Hand-over after the visit to the toy buyer

The buyer wants a tabletop foosball game: a small football table without legs, with figures on rods worked by hand. Two people from six years up play it face to face, indoors, on any table. Plan for 50,000 a year.

**Play**
- Each player needs a goalkeeper, a defence and an attack.
- A ball that stops anywhere on the field should be playable without a hand in the game.
- A goal must stay a goal. The ball must then come back to hand without anyone lifting the game or reaching over the field.
- Each player keeps score on the game, up to eight goals. One finger sets it, play must not shift it, and it must stand a 10 N finger push, down or along.
- The figures must keep sliding and spinning freely.

**Size and mass**
- Length: 540 mm at most.
- Width: 610 mm at most with every handle pulled right out, because that is the width of their folding table.
- Height: 115 mm at most with the figures at any angle, for the shelf.
- Mass: 2.4 kg at most, so that a child can carry it.

**Strength**
- Handles and rod ends must stay on under the 90 N pull of the toy safety standard.
- A figure may jam while a child twists the handle with 1 N m. Nothing may break or slip.

**The maker**
A general toy and games firm, with moulding, printing, metal pressing, woodworking, bar and wire work, and painting. Outside suppliers cover plating, extrusion, castings, springs, textiles, electronics and fasteners.

---

**How many rods fit in 540 mm**

Goalkeeper, defence and attack for two people make six rods. Eight rods, as on a full-size table, would give a fuller game. Figures on neighbouring rods must pass each other at any angle, though. The foot sweeps a radius of 32.4 mm, so the rods need at least 65 mm of pitch. Seven pitches plus 75 mm beyond each outer rod make 605 mm, which is too long. Six rods at 67 mm leave 2.2 mm between feet and give a length of 485 mm.

**Three figures to a row**

The feet of a row must cover the field from side to side. Two figures would do it on the same 267 mm inside width, but they need a pitch of 125 mm and a stroke of 111 mm. With all handles out, the game would then span about 634 mm.

Three figures at 84 mm need only 68 mm of stroke. The feet are 15 mm wide, so their lanes lie less than 2 mm apart, and a 20 mm ball can't hide there. The span with handles out is 2 × (240 + 34) = 548 mm.

The rod axis lies 34 mm above the field. The foot passes 1.6 mm over the field and meets the ball near its centre. A ball midway between two rods has its centre 41.2 mm from either axis. The foot's sweep and the ball's radius together reach 42.4 mm. A foot 1 mm shorter would overlap the ball by only 0.2 mm and just graze it.

**Getting the ball back**

One channel under the whole field could bring both goals to one place. At a 3 degree fall over 418 mm it drops 22 mm, and the ball needs 20 mm more under the field. Even with the low end almost on the table, that lifts the field by about 9 mm and the raised feet to 114 mm. It uses up nearly all the height and needs a channel as long as the field.

So each end gets its own polypropylene tray behind the goal. Its floor falls 3 degrees from both sides to the middle of a 52 x 25 mm opening in the end panel. The rim of the opening stands 4 mm above the floor and holds the ball. Fingers have 16 mm on each side of it. The ball lies below the field, so it can't roll back. A hood leaning 25 degrees over the tray turns a shot downwards.

No foot reaches a ball that stops inside the goal mouth, on the last 10 mm of the field. So the field's last 12 mm there slope 1 mm down to the tray, and the ball rolls in.

**A cabinet that the field holds together**

The sides are 9 mm foil-faced MDF. A 90 N pull on a handle ends at a stop on the side panel and pushes it outwards. Held only at its ends, 450 mm apart, the panel would bow about 14 mm (90 × 450³ / (48 × 2,500 × 5,040)). So the 3 mm field is glued into a groove in each side and ties the two together.

Each end is a box of four 4 mm boards, mitred so that no raw edge shows at their corners, and glued round two 22 mm blocks. The blocks stand 3 mm into housings in the sides and take the cabinet screws.

The boards are sawn. The sides, blocks, end panels and goal walls are routed, so grooves and openings have round ends or corners. A tilted cutter, run out through the field's ends, makes the slopes in the goal mouths. A 1 mm PVC band covers the raw top and ends of each side.

**Carrying 1 N m through a 6 mm rod**

A clamp screw pressing the rod against the far wall would need about 830 N (1,000 N mm / 3 mm / 0.2 friction, shared by two sides), too much for a small thread in plastic to hold for years. Each figure and handle therefore gets a 2.2 mm thread-forming screw right through a plain 2.4 mm hole in the rod. It acts as a cross pin and bears in the plastic on both sides.

- **Handle:** the force pair is 1,000 / 8.1 = 124 N. The screw's tip is chamfered, so only 1.2 mm of far wall bears it fully, at 47 MPa. Polypropylene yields at about 30 MPa and moist nylon at about 45 MPa. The handle is PA6, but this grip is still too short.
- **Figure:** 1,000 / 9 = 111 N on 1.65 mm of chest is 31 MPa, which ABS, at about 40 MPa, bears.

The rods are drawn C45 steel, cut, chamfered and cross-drilled, then plated with nickel and chrome. An 8 mm rod would be stronger, but six of them add 0.42 kg and take the 2.1 kg that I allow for the game to 2.5 kg, over the limit.

**Bearings and stops**

A rod running in bare MDF would wear the hole. Each end runs in an acetal bush with a 6.35 mm bore, pressed in from inside. A rubber bumper beside each outer figure meets the bush's flange at the end of the stroke. The flange bears on the panel, so the blow can't drive the bush out. The cap stops 5.2 mm short of the wall and the handle 7.5 mm.

**Scoring**

A bar with ten marks, 0 to 9, stands on two supports on each end cover. A slider frames one mark, and two springy tongues hold it there.

**Moulded and bought parts**

At 50,000 games a year the figures, handles, bushes, caps, trays, scorer parts and ball halves all earn injection moulds. The figure is hollowed from its sole by a side core. The handle's grip slots run along the mould's pull. The ball is two ABS shells cemented together. Bumpers are cut from extruded tube, and all screws are bought.

**Order of assembly**

1. Glue the bands on the sides and press in the bushes.
2. Screw the trays to the end panels and glue up the end boxes in a jig.
3. Screw three figures to each rod and push on the bumpers.
4. Screw both end boxes to one side, glue in the field and insert the six rods.
5. With glue in its groove, lower the second side over all six rods, led in by funnels in the bushes, and screw it on.
6. Fit the handles and glue on the caps.
7. Thread the sliders on their bars, cement on the supports and glue them to the covers. Put in the balls.

**Check against the brief**

- **Length, width, height:** met, at 485, 548 and 105 mm against 540, 610 and 115 mm.
- **Mass:** met as drawn, under the limit of 2.4 kg. The parts add up to about 1.9 kg. I carry 2.1 kg to allow for board density and glue. Rods of 10 mm tube with a 1 mm wall weigh the same as the 6 mm bar (10² − 8² = 6²), which leaves 0.3 kg for the parts that grow round them.
- **Goalkeeper, defence, attack:** met, with three rods each.
- **Ball playable everywhere:** met on the drawn sizes. Midway between rods, the farthest place, the reach of 42.4 mm is 1.2 mm more than the ball needs. Bush play and the gap between lanes take under 0.4 mm of that. What the field's sag takes is to be measured. In the goal mouth the slope takes the ball to the tray.
- **Goal stays a goal:** to be tested. A hard shot may still bounce out.
- **Ball back to hand:** met, through the end opening.
- **Score:** met for range, with nine goals for the eight asked. A 10 N push down puts at most about 30 MPa in the bar, and where the bar gives by 0.4 mm the slider lands on the cover. A 10 N push along the bar puts about 13 MPa in a support's peg. Setting it with one finger and holding its place in play are to be tested.
- **Free sliding and spinning:** missed once a leaning child has bent a rod; otherwise to be tested over life. Before release the rods must become 10 mm steel tube with a 1 mm wall, and every part that fits on, round or through them, cross screws included, must grow to suit. The figure's body still has to be worked out for this: a 10.1 mm bore would cut through its arms, which are 9.4 mm deep, and a wider body would shorten the stroke. The model still has the 6 mm rods with the parts sized for them.
- **90 N pull:** met at the handle screw (90 / (3.8 × 2.2) = 11 MPa against 45) and the figure screw (7 MPa against 40). The cap's glue on chrome (0.7 MPa), the glue line between field and side and the 4.5 mm of side behind the groove are to be tested.
- **1 N m twist:** met in the figure, at 31 MPa against 40, but missed in the handle, at 47 MPa against 45. Its neck and screw must grow for the 10 mm tube anyway. With the same walls, that brings it to 31 MPa (1,000 / 12.1 / (1.2 × 2.2)).

**What I accept, and what stays open**

- **Rods can bend.** The section at a cross hole has a modulus of 8.7 mm³ and yields at 565 MPa. That is 4 × 8.7 × 565 / 276 = 71 N at mid-span, or about 39 N at the tip of a drawn-out handle. A child leaning on a rod can bend it. The 10 mm tube has 40 mm³ at a cross hole. In drawn steel that yields at 400 MPa, it raises these loads to about 230 N and 126 N. That bears a child of 20 kg (196 N) at mid-span, but his full weight on the tip of a drawn-out handle can still bend the rod. That is open: the buyer must say whether a handle has to bear it. If so, the tube must be at least 12 mm (65 mm³, 206 N).
- **Lash.** The screws have 0.2 mm of room in the rod's holes, so handle and figure each have about 2 degrees of lash each way.
- **Assembly.** Lowering a side over six rods takes care.
- **Handle tip.** It is 5 mm thick and may show a sink mark.

design.py (build123d, millimetres) builds the pieces and their assembly, and ends with product, the parts list, where each made piece names the folder of its shop programs. Its other words: bodies: what moves as one, the first standing still; joins: how the copies of a body hold; joints: a tree, each at 0 in the pose drawn; stops: copies that meet at the end of a range; order: each copy with the way it comes from, and how far; show: about six seconds of the product at work; yearly: how many are made in a year; spec: the ratings, loads, sizes and flows of such a product.

FILE: design.py
"""Tabletop foosball game with six rods. The rods lie along x, the field along y."""
from math import cos, radians, tan

from build123d import *


# Cabinet
LENGTH, WIDTH, HEIGHT = 485, 285, 84
SIDE, BAND, CORNER = 9, 1, 10
INSIDE = WIDTH - 2 * SIDE
SIDE_H = HEIGHT - BAND
FIELD_Z, FIELD_T = 39, 3
GROOVE_W, GROOVE_DEPTH, GROOVE_LEAD = 3.2, 4.5, 1  # the field is glued in and ties the sides together
FIELD_PLAY = 0.4

BOARD, TOP = 4, 82.5  # board thickness; height of the cover
END_Y, GOAL_Y = LENGTH / 2 - BAND, 209
CREASE_Z, SLOPE = 59, 20
SLOPE_W = (TOP - CREASE_Z) / cos(radians(SLOPE))
COVER_Y = END_Y - (TOP - CREASE_Z) * tan(radians(SLOPE))
COVER_W = COVER_Y - GOAL_Y
WALL_H = TOP - (FIELD_Z - FIELD_T + GROOVE_W)
CREASE_MITRE, COVER_MITRE, WALL_MITRE = SLOPE / 2, (90 - SLOPE) / 2, 45
CHAMBER = END_Y - GOAL_Y - 2 * BOARD
FIELD_END = GOAL_Y + BOARD
GOAL_W, GOAL_DROP, GOAL_R = 74, 10, 8  # width; crossbar below the cover; corner
MOUTH_RUN, MOUTH_FALL = 12, 1  # the field slopes down to the tray in the goal mouth, where no foot reaches
PORT_X, PORT_Z, PORT_W, PORT_H = 67, 29.5, 52, 25  # ball opening
RELIEF_W, RELIEF_H, RELIEF_RUN, RELIEF_R = 189, 4.5, 6, 8
BLOCK_T, BLOCK_R = 22, 5
HOUSING, HOUSING_PLAY = 3, 0.1  # the blocks stand out of the end box into housings in the sides
BLOCK_SCREWS = (22, 56)
BLOCK_Y = FIELD_END + CHAMBER / 2
WOOD_D, WOOD_HEAD, WOOD_CLEAR = 3.5, 7, 3.8
BLOCK_PILOT, TRAY_PILOT = 2.5, 2.7
CABINET_SCREW, TRAY_SCREW = 25, 16

# Ball return
TRAY_SCREWS = [(-54, 28.5), (101.5, 28.5)]
TRAY_LEFT, TRAY_RIGHT, TRAY_LOW, TRAY_HIGH = -47, 94.5, 13, 70
TRAY_WALL, TRAY_FALL, TRAY_BOSS, TRAY_BOSS_L = 2, 3, 7, 14
HOOD_Z, HOOD_LEAN, HOOD_LAND = 46, 25, 0.6  # leans over the tray and turns a shot down into it
SILL = FIELD_Z - FIELD_T - FIELD_PLAY  # top of the tray's back wall
DRAFT, PIN_DRAFT = 1, 0.6
BALL_D = 20
BALL_WALL, BALL_STEP, BALL_PLAY = 2.2, 1.2, 0.07

# Rods
ROD_D, ROD_Z, ROD_PITCH, ROD_CHAMFER = 6, 73, 67, 0.8
ROD_FREE, ROD_L = 189, 402  # from the middle player to the capped end; overall
ROD_YS = [(i - 2.5) * ROD_PITCH for i in range(6)]
ROD_SHIFTS = [-21, 27, -21.5, 27.5, -22.5, 25]
BORE = ROD_D + 0.1
BUSH_D, BUSH_BORE, FLANGE_D, FLANGE_T = 9, ROD_D + 0.35, 16, 1.5
BUSH_TIGHT, BUSH_LEAD, FUNNEL = 0.1, 1.5, 0.8
BARB, BARB_L, BARB_AT = 0.2, 1.2, (2.5, 5)  # rings that bite into the board
BUMPER_D, BUMPER_T, BUMPER_BORE = 10, 4, ROD_D - 0.5
CAP_D, CAP_L, CAP_R = 8.2, 8.5, 2
CAP_END = 1.2

# Screws of players and handles: each is a cross pin through a plain hole in the rod, and forms its thread in the plastic on both sides
SCREW_D, SCREW_H, PLAYER_HEAD, HANDLE_HEAD = 2.2, 1.7, 5.5, 4.2
SCREW_PILOT, PILOT_ROOM, ROD_HOLE = 1.8, 0.5, 2.4
PLAYER_SCREW, HANDLE_SCREW = 12, 10  # lengths
PLAYER_SEAT, HANDLE_SEAT = 7, 5.4  # from the rod's axis

# Player: heights from the rod's axis
PLAYER_PITCH, PLAYER_W = 84, 20
PLAYER_XS = (-PLAYER_PITCH, 0, PLAYER_PITCH)
SHIRT = [(-4.5, 14, 11.5), (1, 14.5, 13), (7, 16.5, 10.5), (10.5, 16, 7.5), (12, 9, 5)]  # z, width, depth
ARM = [(-5.5, 7.6, 1.2, 2), (-3.5, 7.5, 2.4, 4.2), (1, 7.3, 2.5, 4.7), (6, 7.1, 2.2, 3.5)]  # z, x, half width, half depth
SLEEVE = [(4, 7.2, 2.8, 4.7), (7, 7.2, 2.7, 4.2), (9.7, 6.9, 2.3, 3), (11, 6.4, 1.2, 1.6)]
SHORTS = [(-3.5, 2.3, 4.1, 4.7), (-8.5, 2.3, 4.3, 5.3), (-12, 2.3, 4, 4.8)]
LEG = [(-11, 2, 3.6, 3.9), (-16, 2, 3.7, 4), (-23, 1.9, 3.5, 3.9)]
HEAD = [(3.4, 11), (2.9, 13.5), (3.4, 16), (4.1, 19.5), (3.5, 22)]  # radius, z
HAIR_R, HAIR_Z, NOSE_Z = 4.4, 20.8, 18.5
COLLAR_W, COLLAR_L, COLLAR_R, COLLAR_ROLL = 7, 7, 3, 0.9
FOOT_TOP, FOOT_SOLE, FOOT_W, SOLE_W, FOOT_T, SOLE_T = -22.5, -32.2, 15, 13.5, 9, 8
STUD_PITCH, STUD_H, ARCH_W, ARCH_H, HEEL_H = 2.1, 0.4, 5, 1.5, 7.2
CORE_W, CORE_T, CORE_CHEST, CORE_PIN, CORE_HEAD = 8.5, 4.6, 9.5, 3.4, 21.5

# Handle: lengths from the face of its guard
HANDLE_X, HANDLE_L, NECK_HOLE = 184, 56, 9
GUARD_D, GUARD_T, GUARD_RIM = 18.5, 4.5, 2.5
NECK_D, GRIP_D, GRIP_START = 11.5, 17.5, 13.5
GRIP_RINGS = (23, 31, 39, 47)
GRIP_CORE, SLOT_W, SLOT_PITCH, SLOT_WEB = 12, 1.1, 2.7, 2
SOCKET_PLAY, SOCKET_ROOM = 0.15, 0.5  # a slip fit with room past the rod's end: the handle turns and slides until its screw finds the rod's hole
SOCKET, SOCKET_D = ROD_L - ROD_FREE - HANDLE_X + SOCKET_ROOM, ROD_D + SOCKET_PLAY
HOLLOW_D, HOLLOW_L = 5, 51
ROD_HOLES = (*PLAYER_XS, HANDLE_X + NECK_HOLE)

# Scorer
SCORE_Y, PEG_X = 218.5, 57
SUPPORT_L, SUPPORT_W, SUPPORT_H, SUPPORT_CROWN = 12, 14.5, 9, 1
PEG_D, PEG_HOLE, SCORE_WALL, SUPPORT_CORE = 4, 4, 1.5, 7
PEG_HOLES = [(s * PEG_X, COVER_Y - SCORE_Y) for s in (-1, 1)]
BAR_W, BAR_T, BAR_TOP = 9.5, 2.5, 6
BAR_L = 2 * (PEG_X + 4)
TICK_PITCH = 9.3
SLIDER_L, SLIDER_W, WINDOW = 16, 13, 9.5
SLIDER_PLAY, SLIDER_PRESS, TONGUE_T, TONGUE_GAP = 0.2, 0.3, 1.1, 1
SLIDER_SHIFTS = (2.5, 0)

STROKE = INSIDE - 2 * FLANGE_T - 2 * (PLAYER_PITCH + BUMPER_T) - PLAYER_W
LOW = (Align.CENTER, Align.MIN)


def slant(length, angle):
    return length * tan(radians(angle))


def side_outline(grow=0):
    with BuildSketch() as outline:
        Rectangle(2 * (END_Y + grow), SIDE_H + grow, align=LOW)
        fillet(outline.vertices().group_by(Axis.Y)[-1], CORNER + grow)
    return outline.sketch


def groove_outline():
    with BuildSketch() as groove, Locations((0, FIELD_Z - FIELD_T + GROOVE_W / 2)):
        SlotCenterToCenter(2 * FIELD_END, GROOVE_W)
    return groove.sketch


def housing_outlines():
    """The seats of the two end blocks, drawn on past the lower edge."""
    with BuildSketch() as housing, Locations((-BLOCK_Y, 0)):
        add(offset(block_outline(-BLOCK_R), HOUSING_PLAY, kind=Kind.INTERSECTION, mode=Mode.PRIVATE))
    return [housing.sketch, housing.sketch.mirror(Plane.YZ)]


def make_side_panel():
    """Lies flat, inner face up at z = 0."""
    with BuildPart() as side:
        extrude(side_outline(), -SIDE)
        extrude(groove_outline(), -GROOVE_DEPTH, mode=Mode.SUBTRACT)
        with BuildSketch(Plane.YZ), Locations((FIELD_Z - FIELD_T, 0)):  # lead-in under the field
            RegularPolygon(GROOVE_LEAD, 4)
        extrude(amount=FIELD_END, both=True, mode=Mode.SUBTRACT)
        for housing in housing_outlines():
            extrude(housing, HOUSING, dir=(0, 0, -1), mode=Mode.SUBTRACT)
        with Locations([(y, ROD_Z) for y in ROD_YS]):
            Hole(BUSH_D / 2)
        with Locations([Pos(s * BLOCK_Y, z, -SIDE) * Rot(180, 0, 0) for s in (-1, 1) for z in BLOCK_SCREWS]):
            CounterSinkHole(WOOD_CLEAR / 2, WOOD_HEAD / 2, counter_sink_angle=90)
    return side.part


def make_edge_band():
    with BuildPart() as band:
        with BuildSketch():
            add(side_outline(BAND))
            add(side_outline(), mode=Mode.SUBTRACT)
        extrude(amount=-SIDE)
    return band.part


def board(width, first_mitre, second_mitre):
    """A board of the end box: outer face at z = 0, from y = 0 to its width."""
    with BuildPart() as strip:
        with BuildSketch(Plane.YZ):
            Polygon((0, 0), (slant(BOARD, first_mitre), -BOARD), (width - slant(BOARD, second_mitre), -BOARD), (width, 0), align=None)
        extrude(amount=INSIDE / 2, both=True)
    return strip.part


def relief_outline():
    """The gap between the end panel's feet, drawn on past the lower edge."""
    half = RELIEF_W / 2
    with BuildSketch() as relief:
        Polygon((-half - 3 * RELIEF_RUN, -3 * RELIEF_H), (half + 3 * RELIEF_RUN, -3 * RELIEF_H), (half - RELIEF_RUN, RELIEF_H), (RELIEF_RUN - half, RELIEF_H), align=None)
        fillet(relief.vertices().group_by(Axis.Y)[-1], RELIEF_R)
    return relief.sketch


def port_outline():
    with BuildSketch() as port, Locations((PORT_X, PORT_Z)):
        SlotOverall(PORT_W, PORT_H)
    return port.sketch


def goal_outline():
    """The goal mouth, drawn on past the wall's lower edge."""
    with BuildSketch() as goal, Locations((0, GOAL_DROP)):
        RectangleRounded(GOAL_W, WALL_H + GOAL_R, GOAL_R, align=LOW)
    return goal.sketch


def make_end_panel():
    with BuildPart() as panel:
        add(board(CREASE_Z, 0, CREASE_MITRE))
        for opening in (port_outline(), relief_outline()):
            extrude(opening, -BOARD, mode=Mode.SUBTRACT)
        with Locations(TRAY_SCREWS):
            CounterSinkHole(WOOD_CLEAR / 2, WOOD_HEAD / 2, counter_sink_angle=90)
    return panel.part


def make_cover_slope():
    return board(SLOPE_W, CREASE_MITRE, COVER_MITRE)


def make_cover_top():
    with BuildPart() as cover:
        add(board(COVER_W, COVER_MITRE, WALL_MITRE))
        with Locations(PEG_HOLES):
            Hole(PEG_HOLE / 2)
    return cover.part


def make_goal_wall():
    with BuildPart() as wall:
        add(board(WALL_H, WALL_MITRE, 0))
        extrude(goal_outline(), -BOARD, mode=Mode.SUBTRACT)
    return wall.part


def block_outline(foot=0):
    """The inside of the end box, about the line of the cabinet screws."""
    half = CHAMBER / 2
    with BuildSketch() as outline:
        Polygon((-half, foot), (half, foot), (half, TOP - BOARD), (BLOCK_Y - COVER_Y + slant(BOARD, COVER_MITRE), TOP - BOARD),
                (-half, CREASE_Z - slant(BOARD, CREASE_MITRE)), align=None)
        fillet(outline.vertices().group_by(Axis.Y)[-1], BLOCK_R)
    return outline.sketch


def make_end_block():
    with BuildPart() as block:
        extrude(block_outline(), -BLOCK_T)
        with Locations([(0, z) for z in BLOCK_SCREWS]):
            Hole(BLOCK_PILOT / 2)
    return block.part


def make_playfield():
    with BuildPart() as field:
        Box(INSIDE + 2 * (GROOVE_DEPTH - FIELD_PLAY), 2 * (FIELD_END - FIELD_PLAY), FIELD_T)
        start, top = FIELD_END - FIELD_PLAY - MOUTH_RUN, FIELD_T / 2
        for s in (-1, 1):  # the slopes, drawn on past the field's ends
            with BuildSketch(Plane.YZ):
                Polygon((s * start, top), (s * (start + 2 * MOUTH_RUN), top - 2 * MOUTH_FALL), (s * (start + 2 * MOUTH_RUN), top), align=None)
            extrude(amount=GOAL_W / 2, both=True, mode=Mode.SUBTRACT)
    return field.part


def tray_floor(x):
    """It falls from both ends to the middle of the ball opening."""
    return TRAY_LOW + slant(abs(x - PORT_X), TRAY_FALL)


def tray_outline(grow, top):
    left, right = TRAY_LEFT - grow, TRAY_RIGHT + grow
    with BuildSketch() as outline:
        Polygon(*((x, tray_floor(x) - grow) for x in (left, PORT_X, right)), (right, top), (left, top), align=None)
        fillet(outline.vertices().sort_by(Axis.Y)[1:3], 1 + grow)
    return outline.sketch


def behind_hood(foot, land):
    with BuildPart() as wedge:
        with BuildSketch(Plane.YZ):
            Polygon((foot, 1), (foot, -land), (TOP, -land - slant(TOP - foot, HOOD_LEAN)), (TOP, 1), align=None)
        extrude(amount=INSIDE / 2, both=True)
    return wedge.part


def tray_hollows():
    """The channel below the field, the throat under the hood, and the room behind the hood."""
    with BuildPart() as channel:
        extrude(tray_outline(0, HOOD_Z), -CHAMBER, taper=DRAFT)
    with BuildPart() as throat:
        with BuildSketch(), Locations((TRAY_LEFT, SILL + 0.5)):
            Rectangle(TRAY_RIGHT - TRAY_LEFT, TOP - SILL - 1, align=Align.MIN)
        extrude(amount=-CHAMBER - TRAY_WALL, taper=-PIN_DRAFT)
        add(behind_hood(HOOD_Z, HOOD_LAND), mode=Mode.SUBTRACT)
    return channel.part, throat.part, behind_hood(HOOD_Z + (TRAY_WALL - HOOD_LAND) / tan(radians(HOOD_LEAN)), 0)


def make_return_tray():
    """Open toward the end panel at z = 0; its back wall stands under the end of the playfield."""
    with BuildPart() as tray:
        extrude(tray_outline(TRAY_WALL, TRAY_HIGH), -CHAMBER - TRAY_WALL, taper=DRAFT)
        for (x, y), wall in zip(TRAY_SCREWS, (TRAY_LEFT, TRAY_RIGHT)):
            with BuildSketch():
                SlotCenterPoint((wall, y), (x, y), TRAY_WALL)
                with Locations((x, y)):
                    Circle(TRAY_BOSS / 2)
            extrude(amount=-TRAY_BOSS_L, taper=DRAFT)
        for hollow in tray_hollows():
            add(hollow, mode=Mode.SUBTRACT)
        with BuildSketch(Plane.YZ):
            Polygon((SILL, -CHAMBER - TRAY_WALL), (TOP, -CHAMBER - TRAY_WALL), (TOP, 0.3 - CHAMBER), (SILL + 0.1, 0.3 - CHAMBER), align=None)
        extrude(amount=INSIDE / 2, both=True, mode=Mode.SUBTRACT)
        with BuildSketch(), Locations(TRAY_SCREWS):
            Circle(TRAY_PILOT / 2 + 0.1)
        extrude(amount=-TRAY_BOSS_L, taper=PIN_DRAFT, mode=Mode.SUBTRACT)
    return tray.part


def ball_shell():
    with BuildPart() as shell:
        Sphere(BALL_D / 2)
        Sphere(BALL_D / 2 - BALL_WALL, mode=Mode.SUBTRACT)
        split(bisect_by=Plane.XY)
    return shell.part


def make_ball_tongue_half():
    with BuildPart() as half:
        add(ball_shell())
        with BuildSketch():
            Circle(BALL_D / 2 - BALL_STEP)
            Circle(BALL_D / 2 - BALL_WALL, mode=Mode.SUBTRACT)
        extrude(amount=-BALL_STEP)
    return half.part


def make_ball_rebate_half():
    with BuildPart() as half:
        add(ball_shell())
        Cylinder(BALL_D / 2 - BALL_STEP + BALL_PLAY, 2 * BALL_STEP, mode=Mode.SUBTRACT)
    return half.part


def make_bush():
    """Pressed in from inside up to its flange, and kept by its barbs. The rod runs in a plain bore, and a funnel leads it in."""
    bore, sleeve = BUSH_BORE / 2, (BUSH_D + BUSH_TIGHT) / 2
    with BuildPart() as bush:
        with BuildSketch(Plane.XZ) as half:
            Polygon((bore, -SIDE), (sleeve - 0.3, -SIDE), (sleeve, BUSH_LEAD - SIDE), (sleeve, 0), (FLANGE_D / 2, 0), (FLANGE_D / 2, FLANGE_T),
                    (bore + FUNNEL, FLANGE_T), (bore, FLANGE_T - FUNNEL), align=None)
            fillet(half.vertices().group_by(Axis.X)[-1].sort_by(Axis.Y)[-1], 0.8)
            with Locations([(sleeve, -at) for at in BARB_AT]):
                Polygon((0, 0), (0, -BARB_L), (BARB, 0), align=None)
        revolve(axis=Axis.Z)
    return bush.part


def make_rod():
    with BuildPart() as rod:
        with BuildSketch(Plane.YZ.offset(-ROD_FREE)):
            Circle(ROD_D / 2)
        extrude(amount=ROD_L)
        chamfer(rod.edges().filter_by(GeomType.CIRCLE), ROD_CHAMFER)
        with Locations(Plane.XZ), Locations([(x, 0) for x in ROD_HOLES]):
            Hole(ROD_HOLE / 2)
    return rod.part


def limb(rows):
    with BuildPart() as part:
        for z, x, half_width, half_depth in rows:
            with BuildSketch(Plane.XY.offset(z)), Locations((x, 0)):
                Ellipse(half_width, half_depth)
        loft()
    return part.part


def foot():
    with BuildPart() as block:
        with BuildSketch(Plane.XZ) as front:
            Polygon((-FOOT_W / 2, FOOT_TOP), (-SOLE_W / 2, FOOT_SOLE), (-ARCH_W / 2, FOOT_SOLE), (ARCH_H - ARCH_W / 2, FOOT_SOLE + ARCH_H),
                    (ARCH_W / 2 - ARCH_H, FOOT_SOLE + ARCH_H), (ARCH_W / 2, FOOT_SOLE), (SOLE_W / 2, FOOT_SOLE), (FOOT_W / 2, FOOT_TOP), align=None)
            fillet(front.vertices(), 0.6)
        extrude(amount=FOOT_T / 2, both=True, taper=2 * DRAFT)
        with BuildSketch(Plane.YZ):  # heel
            Polygon((-FOOT_T / 2, FOOT_SOLE + HEEL_H), (-FOOT_T / 2, FOOT_SOLE), (FOOT_T / 2 - SOLE_T, FOOT_SOLE), align=None)
        extrude(amount=FOOT_W, both=True, mode=Mode.SUBTRACT)
        toe = Plane((0, FOOT_T / 2, FOOT_TOP - 3.7), (1, 0, 0), (0, 1, 0))
        heel = Plane((0, -SOLE_T / 2, FOOT_SOLE + HEEL_H / 2), (1, 0, 0), (0, -HEEL_H, SOLE_T - FOOT_T))
        for face, rows, rise in ((toe, 3, 0), (heel, 2, 1)):
            with BuildSketch(face), Locations((0, rise)), GridLocations(STUD_PITCH, STUD_PITCH, 6, rows):
                Rectangle(STUD_PITCH - 0.4, STUD_PITCH - 0.4)
            extrude(amount=STUD_H, taper=30)
    return block.part


def screw_pilot(x, seat_y, length):
    """From -y across the rod's bore, and blind into the far wall."""
    with BuildPart() as pilot:
        with BuildSketch(Plane.XZ.offset(seat_y)), Locations((x, 0)):
            Circle(SCREW_PILOT / 2)
        extrude(amount=-length - PILOT_ROOM)
    return pilot.part


def player_hollow():
    """Cored from the sole up through the chest into the head."""
    with BuildPart() as hollow:
        with BuildSketch(Plane.XY.offset(FOOT_SOLE)):
            SlotOverall(CORE_W, CORE_T)
        extrude(amount=CORE_CHEST - FOOT_SOLE, taper=PIN_DRAFT)
        with BuildSketch(Plane.XY.offset(CORE_CHEST)):
            Circle(CORE_PIN / 2)
        extrude(amount=CORE_HEAD - CORE_CHEST, taper=PIN_DRAFT)
    return hollow.part


def make_player():
    """Faces +y, with the rod along x."""
    with BuildPart() as player:
        for z, width, depth in SHIRT:
            with BuildSketch(Plane.XY.offset(z)):
                SlotOverall(width, depth)
        loft()
        with BuildSketch(Plane((0, 2.5, SHIRT[-1][0]), (1, 0, 0), (0, 3, 1))):  # V-neck
            Polygon((-COLLAR_W / 2, -1), (COLLAR_W / 2, -1), (0, COLLAR_L), align=None)
        extrude(amount=2, taper=-25, mode=Mode.SUBTRACT)
        for rows in (ARM, SLEEVE, SHORTS, LEG):
            right = limb(rows)
            add(right)
            add(right.mirror(Plane.YZ))
        add(foot())
        with BuildSketch(Plane.XZ):
            with BuildLine():
                Spline(HEAD)
                Polyline(HEAD[-1], (0, HEAD[-1][1]), (0, HEAD[0][1]), HEAD[0])
            make_face()
        revolve(axis=Axis.Z)
        with BuildSketch(Plane.XZ), Locations((COLLAR_R, SHIRT[-1][0] - COLLAR_ROLL / 2)):  # the collar behind the neck
            Circle(COLLAR_ROLL)
        revolve(axis=-Axis.Z, revolution_arc=180)
        with Locations((0, -0.4, HAIR_Z)):
            Sphere(HAIR_R)
        with Locations((0, 3.6, NOSE_Z)):
            Sphere(0.9)
        with BuildSketch(Plane.XZ.offset(PLAYER_SEAT)):  # pad under the screw's head
            Circle(PLAYER_HEAD / 2 + 0.2)
        extrude(amount=-2, taper=-15)
        add(player_hollow(), mode=Mode.SUBTRACT)
        Cylinder(BORE / 2, 2 * PLAYER_W, rotation=(0, 90, 0), mode=Mode.SUBTRACT)
        add(screw_pilot(0, PLAYER_SEAT, PLAYER_SCREW), mode=Mode.SUBTRACT)
    return player.part


def handle_hollow():
    """The dished face of the guard, the rod's socket with its lead-in and its floor, and the core beyond it."""
    seat = SOCKET - ROD_CHAMFER
    with BuildPart() as hollow:
        with BuildSketch():
            Polygon((0, 0), (HOLLOW_L, 0), (HOLLOW_L, HOLLOW_D / 2 - 0.3), (seat + (ROD_D - HOLLOW_D) / 2, HOLLOW_D / 2), (seat, SOCKET_D / 2),
                    (GUARD_T, SOCKET_D / 2), (2.5, SOCKET_D / 2 + 0.3), (2, GUARD_D / 2 - GUARD_RIM - 0.5), (0, GUARD_D / 2 - GUARD_RIM), align=None)
        revolve(axis=Axis.X)
    return hollow.part


def barrel(diameter, start, end):
    with BuildPart() as body:
        with BuildSketch() as half:
            Polygon((start, 0), (end, 0), (end, diameter / 2), (start, diameter / 2), align=None)
            fillet(half.vertices().group_by(Axis.Y)[-1], diameter / 2 - 1)
        revolve(axis=Axis.X)
    return body.part

def make_handle():
    with BuildPart() as handle:
        add(barrel(GRIP_D, GRIP_START - 2.5, HANDLE_L))
        with BuildSketch(), Locations([(x, GRIP_D / 2) for x in GRIP_RINGS]):
            Polygon((-0.5, -1.2), (0.5, -1.2), (1, 0.2), (-1, 0.2), align=None)
        revolve(axis=Axis.X, mode=Mode.SUBTRACT)
        for plane in (Plane.XZ, Plane.ZX.rotated((0, 90, 0))):  # the grip's slots run along the mould's pull
            with BuildSketch(plane.offset(SLOT_WEB)), GridLocations(0, SLOT_PITCH, 1, 6):
                Rectangle(3 * HANDLE_L, SLOT_W)
            extrude(amount=GRIP_D / 2, taper=-DRAFT, mode=Mode.SUBTRACT)
        add(barrel(GRIP_CORE, GRIP_START - 0.5, HANDLE_L - 1.5))
        with BuildSketch() as neck:
            Polygon((0, 0), (GRIP_RINGS[0], 0), (GRIP_RINGS[0], NECK_D / 2), (GUARD_T + 0.3, NECK_D / 2), (GUARD_T - 0.3, GUARD_D / 2), (0, GUARD_D / 2), align=None)
            fillet(neck.vertices().group_by(Axis.Y)[-1], GUARD_RIM / 2)
        revolve(axis=Axis.X)
        add(handle_hollow(), mode=Mode.SUBTRACT)
        with BuildSketch(Plane.XZ.offset(HANDLE_SEAT)), Locations((NECK_HOLE, 0)):  # seat of the screw's head
            Circle(HANDLE_HEAD / 2 + 0.15)
        extrude(amount=3, taper=-5, mode=Mode.SUBTRACT)
        add(screw_pilot(NECK_HOLE, HANDLE_SEAT, HANDLE_SCREW), mode=Mode.SUBTRACT)
    return handle.part


def make_bumper():
    with BuildPart() as bumper:
        Cylinder(BUMPER_D / 2, BUMPER_T)
        Hole(BUMPER_BORE / 2)
    return bumper.part

def make_rod_cap():
    """Glued on the rod's free end."""
    bore, floor = BORE / 2, CAP_L - CAP_END
    with BuildPart() as cap:
        with BuildSketch(Plane.XZ) as half:
            Polygon((bore + slant(floor - ROD_CHAMFER, PIN_DRAFT), 0), (CAP_D / 2, 0), (CAP_D / 2 - slant(CAP_L, PIN_DRAFT), CAP_L), (0, CAP_L),
                    (0, floor), (bore - ROD_CHAMFER, floor), (bore, floor - ROD_CHAMFER), align=None)
            fillet(half.vertices().group_by(Axis.Y)[-1].sort_by(Axis.X)[-1], CAP_R)
        revolve(axis=Axis.Z)
    return cap.part


def make_score_bar():
    """Cemented on the supports' pegs, clear of the cover at z = 0."""
    with BuildPart() as bar:
        with BuildSketch(Plane.XY.offset(BAR_TOP - BAR_T)):
            RectangleRounded(BAR_L, BAR_W, 1)
        extrude(amount=BAR_T, taper=DRAFT / 2)
        with Locations((0, 0, BAR_TOP)), GridLocations(2 * PEG_X, 0, 2, 1):
            Hole(PEG_D / 2 + 0.05)
        with BuildSketch(Plane.XY.offset(BAR_TOP)), GridLocations(TICK_PITCH, 0, 10, 1):
            Rectangle(1.2, 6)
        extrude(amount=-0.3, taper=20, mode=Mode.SUBTRACT)
    return bar.part


def support_hollow():
    """The room for the bar's end, open below and toward -x."""
    with BuildPart() as hollow:
        with BuildSketch(), Locations((-SCORE_WALL, 0)):
            Rectangle(SUPPORT_L, BAR_W + 0.6)
        extrude(amount=BAR_TOP, taper=DRAFT)
        with BuildSketch(Plane.XY.offset(BAR_TOP)):
            RectangleRounded(SUPPORT_L - 2 * SCORE_WALL - 0.4, BAR_W, 1)
        extrude(amount=SUPPORT_CORE - BAR_TOP, taper=DRAFT)
    return hollow.part


def make_bar_support():
    with BuildPart() as support:
        with BuildSketch():
            Rectangle(SUPPORT_L, SUPPORT_W)
        extrude(amount=SUPPORT_H + 1, taper=DRAFT)
        with BuildSketch(Plane.YZ):
            with BuildLine():
                shoulder = (SUPPORT_W / 2, SUPPORT_H - SUPPORT_CROWN)
                crown = ThreePointArc(shoulder, (0, SUPPORT_H), (-shoulder[0], shoulder[1]))
                Polyline(crown @ 1, (-SUPPORT_W / 2, 0), (SUPPORT_W / 2, 0), crown @ 0)
            make_face()
        extrude(amount=SUPPORT_L, both=True, mode=Mode.INTERSECT)
        fillet(support.edges().filter_by_position(Axis.Z, 1, SUPPORT_H + 1), 0.8)
        add(support_hollow(), mode=Mode.SUBTRACT)
        with BuildSketch(Plane.XY.offset(SUPPORT_CORE)):
            Circle(PEG_D / 2)
        extrude(amount=-SUPPORT_CORE - BOARD, taper=PIN_DRAFT)
        chamfer(support.edges().sort_by(Axis.Z)[0], 0.4)
        with Locations((0, 0, SUPPORT_H)):
            Hole(2.5, 0.3)  # round dimple over the peg
    return support.part


def make_score_slider():
    """A window frame that lies on the bar at z = 0; from each leg a springy tongue reaches under the bar and presses on it."""
    inner, under = BAR_W / 2 + SLIDER_PLAY, -BAR_T - SLIDER_PLAY
    with BuildPart() as slider:
        with BuildSketch():
            RectangleRounded(SLIDER_L, SLIDER_W, 0.6)
            Rectangle(WINDOW, 2 * inner, mode=Mode.SUBTRACT)
        extrude(amount=SCORE_WALL)
        with BuildSketch():
            Rectangle(WINDOW, SLIDER_W)
        extrude(amount=0.4 - BAR_TOP, taper=DRAFT)
        Box(2 * WINDOW, 2 * inner, BAR_TOP, align=(Align.CENTER, Align.CENTER, Align.MAX), mode=Mode.SUBTRACT)
        with BuildSketch(Plane.XY.offset(under)), PolarLocations((WINDOW + TONGUE_GAP) / 4, 2), Locations((0, -inner)):
            Rectangle((WINDOW - TONGUE_GAP) / 2 - 0.2, 2 * inner - TONGUE_GAP, align=LOW)
        extrude(amount=-TONGUE_T)
        with BuildSketch(Plane.XY.offset(under)), PolarLocations((WINDOW + TONGUE_GAP) / 4, 2), Locations((0, inner - TONGUE_GAP - 1)):
            Circle(0.9)  # a pip on each tip
        extrude(amount=SLIDER_PLAY + SLIDER_PRESS, taper=45)
    return slider.part


def cross_recess(top, width):
    with BuildPart() as cross:
        for angle in (0, 90):
            with BuildSketch(Plane.XZ.rotated((0, 0, angle))):
                Polygon((-width / 2, top), (-0.4, top - 1.6), (0.4, top - 1.6), (width / 2, top), align=None)
            extrude(amount=0.4, both=True)
    return cross.part


def make_pan_screw(head_d, length):
    shank, head = SCREW_D / 2, head_d / 2
    with BuildPart() as screw:
        with BuildSketch(Plane.XZ) as half:
            Polygon((0, -length), (shank - 0.3, -length), (shank, 0.3 - length), (shank, 0), (head, 0), (head, SCREW_H), (0, SCREW_H), align=None)
            fillet(half.vertices().group_by(Axis.Y)[-1].sort_by(Axis.X)[-1], SCREW_H / 2)
        revolve(axis=Axis.Z)
        add(cross_recess(SCREW_H, SCREW_D), mode=Mode.SUBTRACT)
    return screw.part


def make_wood_screw(length):
    with BuildPart() as screw:
        with BuildSketch(Plane.XZ):
            Polygon((0, -length), (0.15, -length), (WOOD_D / 2, 1.2 * WOOD_D - length), (WOOD_D / 2, (WOOD_D - WOOD_HEAD) / 2), (WOOD_HEAD / 2, 0), (0, 0), align=None)
        revolve(axis=Axis.Z)
        add(cross_recess(0, 4), mode=Mode.SUBTRACT)
    return screw.part


# Places. The far end and the right side are the near end and the left side turned half round.
TURNS = (Rot(0, 0, 0), Rot(0, 0, 180))
ALONG_X = Plane.YZ.location
SIDES = [turn * Pos(-INSIDE / 2, 0, 0) * ALONG_X for turn in TURNS]
PANELS = [turn * Pos(0, -END_Y, 0) * Rot(90, 0, 0) for turn in TURNS]
SCORERS = [turn * Pos(0, -SCORE_Y, TOP) for turn in TURNS]
RODS = [Pos(x, y, ROD_Z) * TURNS[i % 2] for i, (x, y) in enumerate(zip(ROD_SHIFTS, ROD_YS))]
BALL_Y = -FIELD_END - CHAMBER + BALL_D / 2
BALL_INSET = slant(BALL_D / 2, DRAFT)
BALL_XS = [TRAY_RIGHT - BALL_INSET - BALL_D / 2 - k * BALL_D for k in (1, 0)]
BALL_AT = [(x, BALL_Y, tray_floor(x) + (BALL_D / 2 + BALL_INSET) / cos(radians(TRAY_FALL))) for x in BALL_XS]

if __name__ == "__main__":
    side, band, field, bush = make_side_panel(), make_edge_band(), make_playfield(), make_bush()
    panel, slope, cover, wall = make_end_panel(), make_cover_slope(), make_cover_top(), make_goal_wall()
    block, tray, tongue, rebate = make_end_block(), make_return_tray(), make_ball_tongue_half(), make_ball_rebate_half()
    rod, player, handle, bumper, cap = make_rod(), make_player(), make_handle(), make_bumper(), make_rod_cap()
    bar, support, slider = make_score_bar(), make_bar_support(), make_score_slider()
    player_screw, handle_screw = make_pan_screw(PLAYER_HEAD, PLAYER_SCREW), make_pan_screw(HANDLE_HEAD, HANDLE_SCREW)
    tray_screw, cabinet_screw = make_wood_screw(TRAY_SCREW), make_wood_screw(CABINET_SCREW)
    men = [place * Pos(x, 0, 0) for place in RODS for x in PLAYER_XS]
    assembly = Compound(children=[
        *[place * side for place in SIDES],  # Side panel
        *[place * band for place in SIDES],  # Edge band
        *[place * Pos(y, ROD_Z) * bush for place in SIDES for y in ROD_YS],  # Bush
        Pos(0, 0, FIELD_Z - FIELD_T / 2) * field,  # Playfield-1
        *[place * panel for place in PANELS],  # End panel
        *[turn * Pos(0, -END_Y, CREASE_Z) * Rot(90 - SLOPE, 0, 0) * slope for turn in TURNS],  # Cover slope
        *[turn * Pos(0, -COVER_Y, TOP) * cover for turn in TURNS],  # Cover top
        *[turn * Pos(0, -GOAL_Y, TOP) * Rot(-90, 0, 0) * wall for turn in TURNS],  # Goal wall
        *[turn * Pos(x, -BLOCK_Y, 0) * ALONG_X * block for turn in TURNS for x in (BLOCK_T - INSIDE / 2 - HOUSING, INSIDE / 2 + HOUSING)],  # End block
        *[place * Pos(0, 0, -BOARD) * tray for place in PANELS],  # Return tray
        *[place * Pos(at) * tray_screw for place in PANELS for at in TRAY_SCREWS],  # Tray screw
        *[place * Pos(s * BLOCK_Y, z, -SIDE) * Rot(180, 0, 0) * cabinet_screw for place in SIDES for s in (-1, 1) for z in BLOCK_SCREWS],  # Cabinet screw
        *[place * rod for place in RODS],  # Rod
        *[men[k] * player for k in (0, 2, 6, 7, 8, 12, 13, 14)],  # Yellow player
        men[1] * player,  # Green keeper-1
        *[men[k] * player for k in (3, 4, 5, 9, 10, 11, 15, 17)],  # Red player
        men[16] * player,  # Blue keeper-1
        *[place * Pos(0, -PLAYER_SEAT, 0) * Rot(90, 0, 0) * player_screw for place in men],  # Player screw
        *[place * Pos(HANDLE_X + NECK_HOLE, -HANDLE_SEAT, 0) * Rot(90, 0, 0) * handle_screw for place in RODS],  # Handle screw
        *[place * Pos(s * (PLAYER_PITCH + (PLAYER_W + BUMPER_T) / 2), 0, 0) * ALONG_X * bumper for place in RODS for s in (-1, 1)],  # Bumper
        *[place * Pos(HANDLE_X, 0, 0) * handle for place in RODS],  # Handle
        *[place * Pos(CAP_L - CAP_END - ROD_FREE, 0, 0) * Rot(0, -90, 0) * cap for place in RODS],  # Rod cap
        *[place * bar for place in SCORERS],  # Score bar
        *[place * turn * Pos(PEG_X, 0, 0) * support for place in SCORERS for turn in TURNS],  # Bar support
        *[Pos(x, 0, BAR_TOP) * place * slider for place, x in zip(SCORERS, SLIDER_SHIFTS)],  # Score slider
        *[Pos(at) * Rot(0, 0, 90) * tongue for at in BALL_AT],  # Ball tongue half
        *[Pos(at) * Rot(180, 0, -90) * rebate for at in BALL_AT],  # Ball rebate half
    ])


def made(name, material, finish, **more):
    return {name: {"folder": name.lower().replace(" ", "_"), "material": material, "finish": finish, **more}}


def plastic_screw(head, length, finish):
    return {"bought": f"thread-forming screw for plastics {SCREW_D} x {length}, {head} head, cross recess", "material": "steel", "finish": finish,
            "threads": [{"male": True, "d": SCREW_D, "pitch": -1, "from": [0, 0, 0], "to": [0, 0, -length]}]}


def copies(name, *numbers):
    return [f"{name}-{n}" for n in numbers]


def put(names, way, travel):
    return {"put": names, "from": way, "travel": travel}


TEAMS = [
    ["Yellow player-1", "Green keeper-1", "Yellow player-2"], copies("Red player", 1, 2, 3),
    copies("Yellow player", 3, 4, 5), copies("Red player", 4, 5, 6),
    copies("Yellow player", 6, 7, 8), ["Red player-7", "Blue keeper-1", "Red player-8"],
]
TEAM_COLOURS = {"Yellow player": "#f7d117", "Green keeper": "#168a22", "Red player": "#e5342b", "Blue keeper": "#23209c"}
WOOD = "beech"  # MDF that comes faced with beech-grain foil
bodies, joints, stops, joins, order = {"cabinet": ["Side panel-1"]}, [], [], [], []

for n, s in ((1, 1), (2, -1)):  # s: the way from the near end or the left side into the cabinet
    side_n, panel_n, slope_n, cover_n, wall_n, bar_n, slider_n = (f"{name}-{n}" for name in (
        "Side panel", "End panel", "Cover slope", "Cover top", "Goal wall", "Score bar", "Score slider"))
    bushes = copies("Bush", *range(6 * n - 5, 6 * n + 1))
    blocks, supports = copies("End block", 2 * n - 1, 2 * n), copies("Bar support", 2 * n - 1, 2 * n)
    shell = [panel_n, slope_n, cover_n, wall_n]
    halves = [f"Ball tongue half-{n}", f"Ball rebate half-{n}"]
    joins += [[f"Edge band-{n}", side_n, "glue"], ["Playfield-1", side_n, "glue"], [*halves, "glue"]]
    joins += [[name, side_n, "press"] for name in bushes]
    joins += [[a, b, "glue"] for a, b in zip(shell, shell[1:])] + [[a, b, "glue"] for a in shell for b in blocks]
    joins += [[name, other, "glue"] for name in supports for other in (bar_n, cover_n)]
    order += [
        {"group": f"side {n}", "steps": [{"put": [side_n]}, put([f"Edge band-{n}"], [0, 0, 1], 90), put(bushes, [s, 0, 0], 15)]},
        {"group": f"end {n}", "steps": [
            {"put": [panel_n]}, put([f"Return tray-{n}"], [0, s, 0], 30), put(copies("Tray screw", 2 * n - 1, 2 * n), [0, -s, 0], 20),
            put(blocks, [0, s, 0], 30), put([slope_n], [0, -s, 1], 20), put([cover_n], [0, 0, 1], 20), put([wall_n], [0, s, 0], 20)]},
        {"group": f"scorer {n}", "steps": [{"put": [bar_n]}, put([slider_n], [1, 0, 0], 75), put(supports, [0, 0, 1], 20)]},
        {"group": f"ball {n}", "steps": [{"put": halves[1:]}, put(halves[:1], [0, 0, 1], 10)]},
    ]
    reach = PEG_X - (SUPPORT_L + SLIDER_L) / 2
    ends = [e * reach - SLIDER_SHIFTS[n - 1] for e in (-1, 1)]
    bodies[f"slider {n}"] = [slider_n]
    joints.append({"name": f"score {n}", "type": "slide", "on": "cabinet", "moves": f"slider {n}", "at": [0, -s * SCORE_Y, TOP + BAR_TOP],
                   "axis": [1, 0, 0], "range": ends, "holds_by": [slider_n, bar_n]})
    stops += [{"joint": f"score {n}", "at": at, "between": [slider_n, name]} for at, name in zip(ends, supports[::-s])]

for i, team in enumerate(TEAMS):
    n, s = i + 1, (-1) ** i  # s: the side of the handle
    rod_n, screws, bumpers = f"Rod-{n}", copies("Player screw", 3 * n - 2, 3 * n - 1, 3 * n), copies("Bumper", 2 * n - 1, 2 * n)
    ends = [e * STROKE / 2 - ROD_SHIFTS[i] for e in (-1, 1)]
    bodies[f"rod {n}"] = [rod_n, *team, *screws, *bumpers, f"Handle-{n}", f"Handle screw-{n}", f"Rod cap-{n}"]
    joints.append({"name": f"row {n}", "type": "turn-slide", "on": "cabinet", "moves": f"rod {n}", "at": [0, ROD_YS[i], ROD_Z],
                   "axis": [1, 0, 0], "range": {"slide": ends, "turn": [-360, 360]}, "holds_by": "hand"})  # the rods spin without end
    stops += [{"joint": f"row {n}.slide", "at": at, "between": [name, f"Bush-{k}"]} for at, name, k in zip(ends, bumpers[::s], (n, 13 - n))]
    joins += [[name, rod_n, "press"] for name in bumpers] + [[f"Rod cap-{n}", rod_n, "glue"]]
    order.append({"group": f"row {n}", "steps": [
        {"put": [rod_n]}, put(team, [-s, 0, 0], 290), put(screws, [0, -s, 0], 15), put(bumpers[:1], [-s, 0, 0], 100), put(bumpers[1:], [s, 0, 0], 125)]})

run = (BALL_XS[0] - TRAY_LEFT - BALL_INSET - BALL_D / 2) / cos(radians(TRAY_FALL))
bodies["ball 1"] = ["Ball tongue half-1", "Ball rebate half-1"]
joins.append(["Ball rebate half-2", "Return tray-1", "rests"])
joints.append({"name": "ball return", "type": "slide", "on": "cabinet", "moves": "ball 1", "at": BALL_AT[0],
               "axis": [-1, 0, slant(1, TRAY_FALL)], "range": [0, run], "lifts_off": True, "slack": True})  # a loose ball: it rolls down the tray, is lifted out and is played on the field
stops += [{"joint": "ball return", "at": at, "between": ["Ball tongue half-1", name]} for at, name in ((0, "Ball tongue half-2"), (run, "Return tray-1"))]
order += [
    {"put": ["@side 1"]}, put(["@end 1"], [1, 0, 0], 30), put(["@end 2"], [1, 0, 0], 30), put(copies("Cabinet screw", 1, 2, 3, 4), [-1, 0, 0], 30),
    put(["Playfield-1"], [1, 0, 0], 280),
    *[put([f"@row {n}"], [1, 0, 0], 100) for n in range(1, 7)],
    put(["@side 2"], [1, 0, 0], 100), put(copies("Cabinet screw", 5, 6, 7, 8), [1, 0, 0], 30),
    put(copies("Handle", 1, 3, 5), [1, 0, 0], 35), put(copies("Handle", 2, 4, 6), [-1, 0, 0], 35),
    put(copies("Handle screw", 1, 3, 5), [0, -1, 0], 15), put(copies("Handle screw", 2, 4, 6), [0, 1, 0], 15),
    put(copies("Rod cap", 2, 4, 6), [1, 0, 0], 15), put(copies("Rod cap", 1, 3, 5), [-1, 0, 0], 15),
    put(["@scorer 1"], [0, 0, 1], 20), put(["@scorer 2"], [0, 0, 1], 20),
    *[{"put": [f"@ball {n}"], "path": [[min(PORT_X - x, 0), 0, PORT_Z - z], [0, -30, 0]]} for n, (x, _, z) in ((2, BALL_AT[1]), (1, BALL_AT[0]))],
]

product = {
    "name": "Tabletop foosball game",
    "yearly": 50000,
    "pieces": {
        **made("Side panel", "MDF", WOOD), **made("End panel", "MDF", WOOD), **made("Cover slope", "MDF", WOOD),
        **made("Cover top", "MDF", WOOD), **made("Goal wall", "MDF", WOOD), **made("End block", "MDF", "MDF"),
        **made("Playfield", "MDF", "#35b44f paint"),
        **made("Edge band", "PVC", "#252527 plastic"),
        **made("Return tray", "PP", "black plastic"),
        **made("Bush", "acetal (POM)", "black plastic"),
        **made("Rod", "steel C45", "chrome"),  # cold drawn; chrome over nickel
        **{name: {"folder": "player", "material": "ABS", "finish": f"{colour} plastic"} for name, colour in TEAM_COLOURS.items()},
        **made("Handle", "PA6", "black plastic"),  # nylon bears the whole torque on the cross screw
        **made("Bumper", "rubber", "black rubber"),
        **made("Rod cap", "ABS", "black plastic"),
        **made("Score bar", "ABS", "#8c2444 plastic"),
        **made("Bar support", "ABS", "#ff9f30 plastic"),
        **made("Score slider", "ABS", "#ff9f30 plastic", flexible=True),
        **made("Ball tongue half", "ABS", "white plastic"), **made("Ball rebate half", "ABS", "white plastic"),
        "Player screw": plastic_screw("truss", PLAYER_SCREW, "zinc steel"),
        "Handle screw": plastic_screw("pan", HANDLE_SCREW, "blackened steel"),
        "Tray screw": {"bought": f"WOOD {WOOD_D}x{TRAY_SCREW}", "finish": "blackened steel"},
        "Cabinet screw": {"bought": f"WOOD {WOOD_D}x{CABINET_SCREW}", "finish": "blackened steel"},
    },
    "bodies": bodies,
    "joins": joins,
    "joints": joints,
    "stops": stops,
    "order": order,
    "show": [
        {"move": {"row 1.slide": 45, "row 2.slide": -50, "row 3.slide": 20, "row 4.slide": -35, "row 5.slide": 50, "row 6.slide": -45, "ball return": BALL_AT[0][0]}, "seconds": 1},
        {"move": {"row 1.turn": -35, "row 5.turn": -35}, "seconds": 0.4},
        {"move": {"row 1.turn": 75, "row 5.turn": 75, "row 6.turn": 40}, "seconds": 0.3},
        {"move": {"row 1.turn": 0, "row 5.turn": 0, "row 6.turn": -90, "row 3.slide": 50, "row 4.turn": 40}, "seconds": 0.5},
        {"move": {"row 4.turn": -160, "row 3.turn": 60, "row 6.turn": 0}, "seconds": 0.4},
        {"move": {"row 4.turn": 0, "row 3.turn": 0, "row 2.slide": -27, "row 2.turn": 45, "row 1.slide": -10}, "seconds": 0.7},
        {"move": {"row 2.turn": -90}, "seconds": 0.3},
        {"move": {"row 2.turn": 0, "ball return": 0}, "seconds": 0.9},
        {"move": {"score 1": 1.5 * TICK_PITCH - SLIDER_SHIFTS[0]}, "seconds": 0.7},
        {"move": {f"row {n}.slide": 0 for n in range(1, 7)}, "seconds": 0.8},
    ],
    "spec": {"size": [None, LENGTH, None], "grams": 2100,
             "loads": [*({"on": name, "newtons": 90, "way": [1, 0, 0]} for name in copies("Handle", 3, 1)), {"joint": "row 1.turn", "newton_metres": 1}]},
}
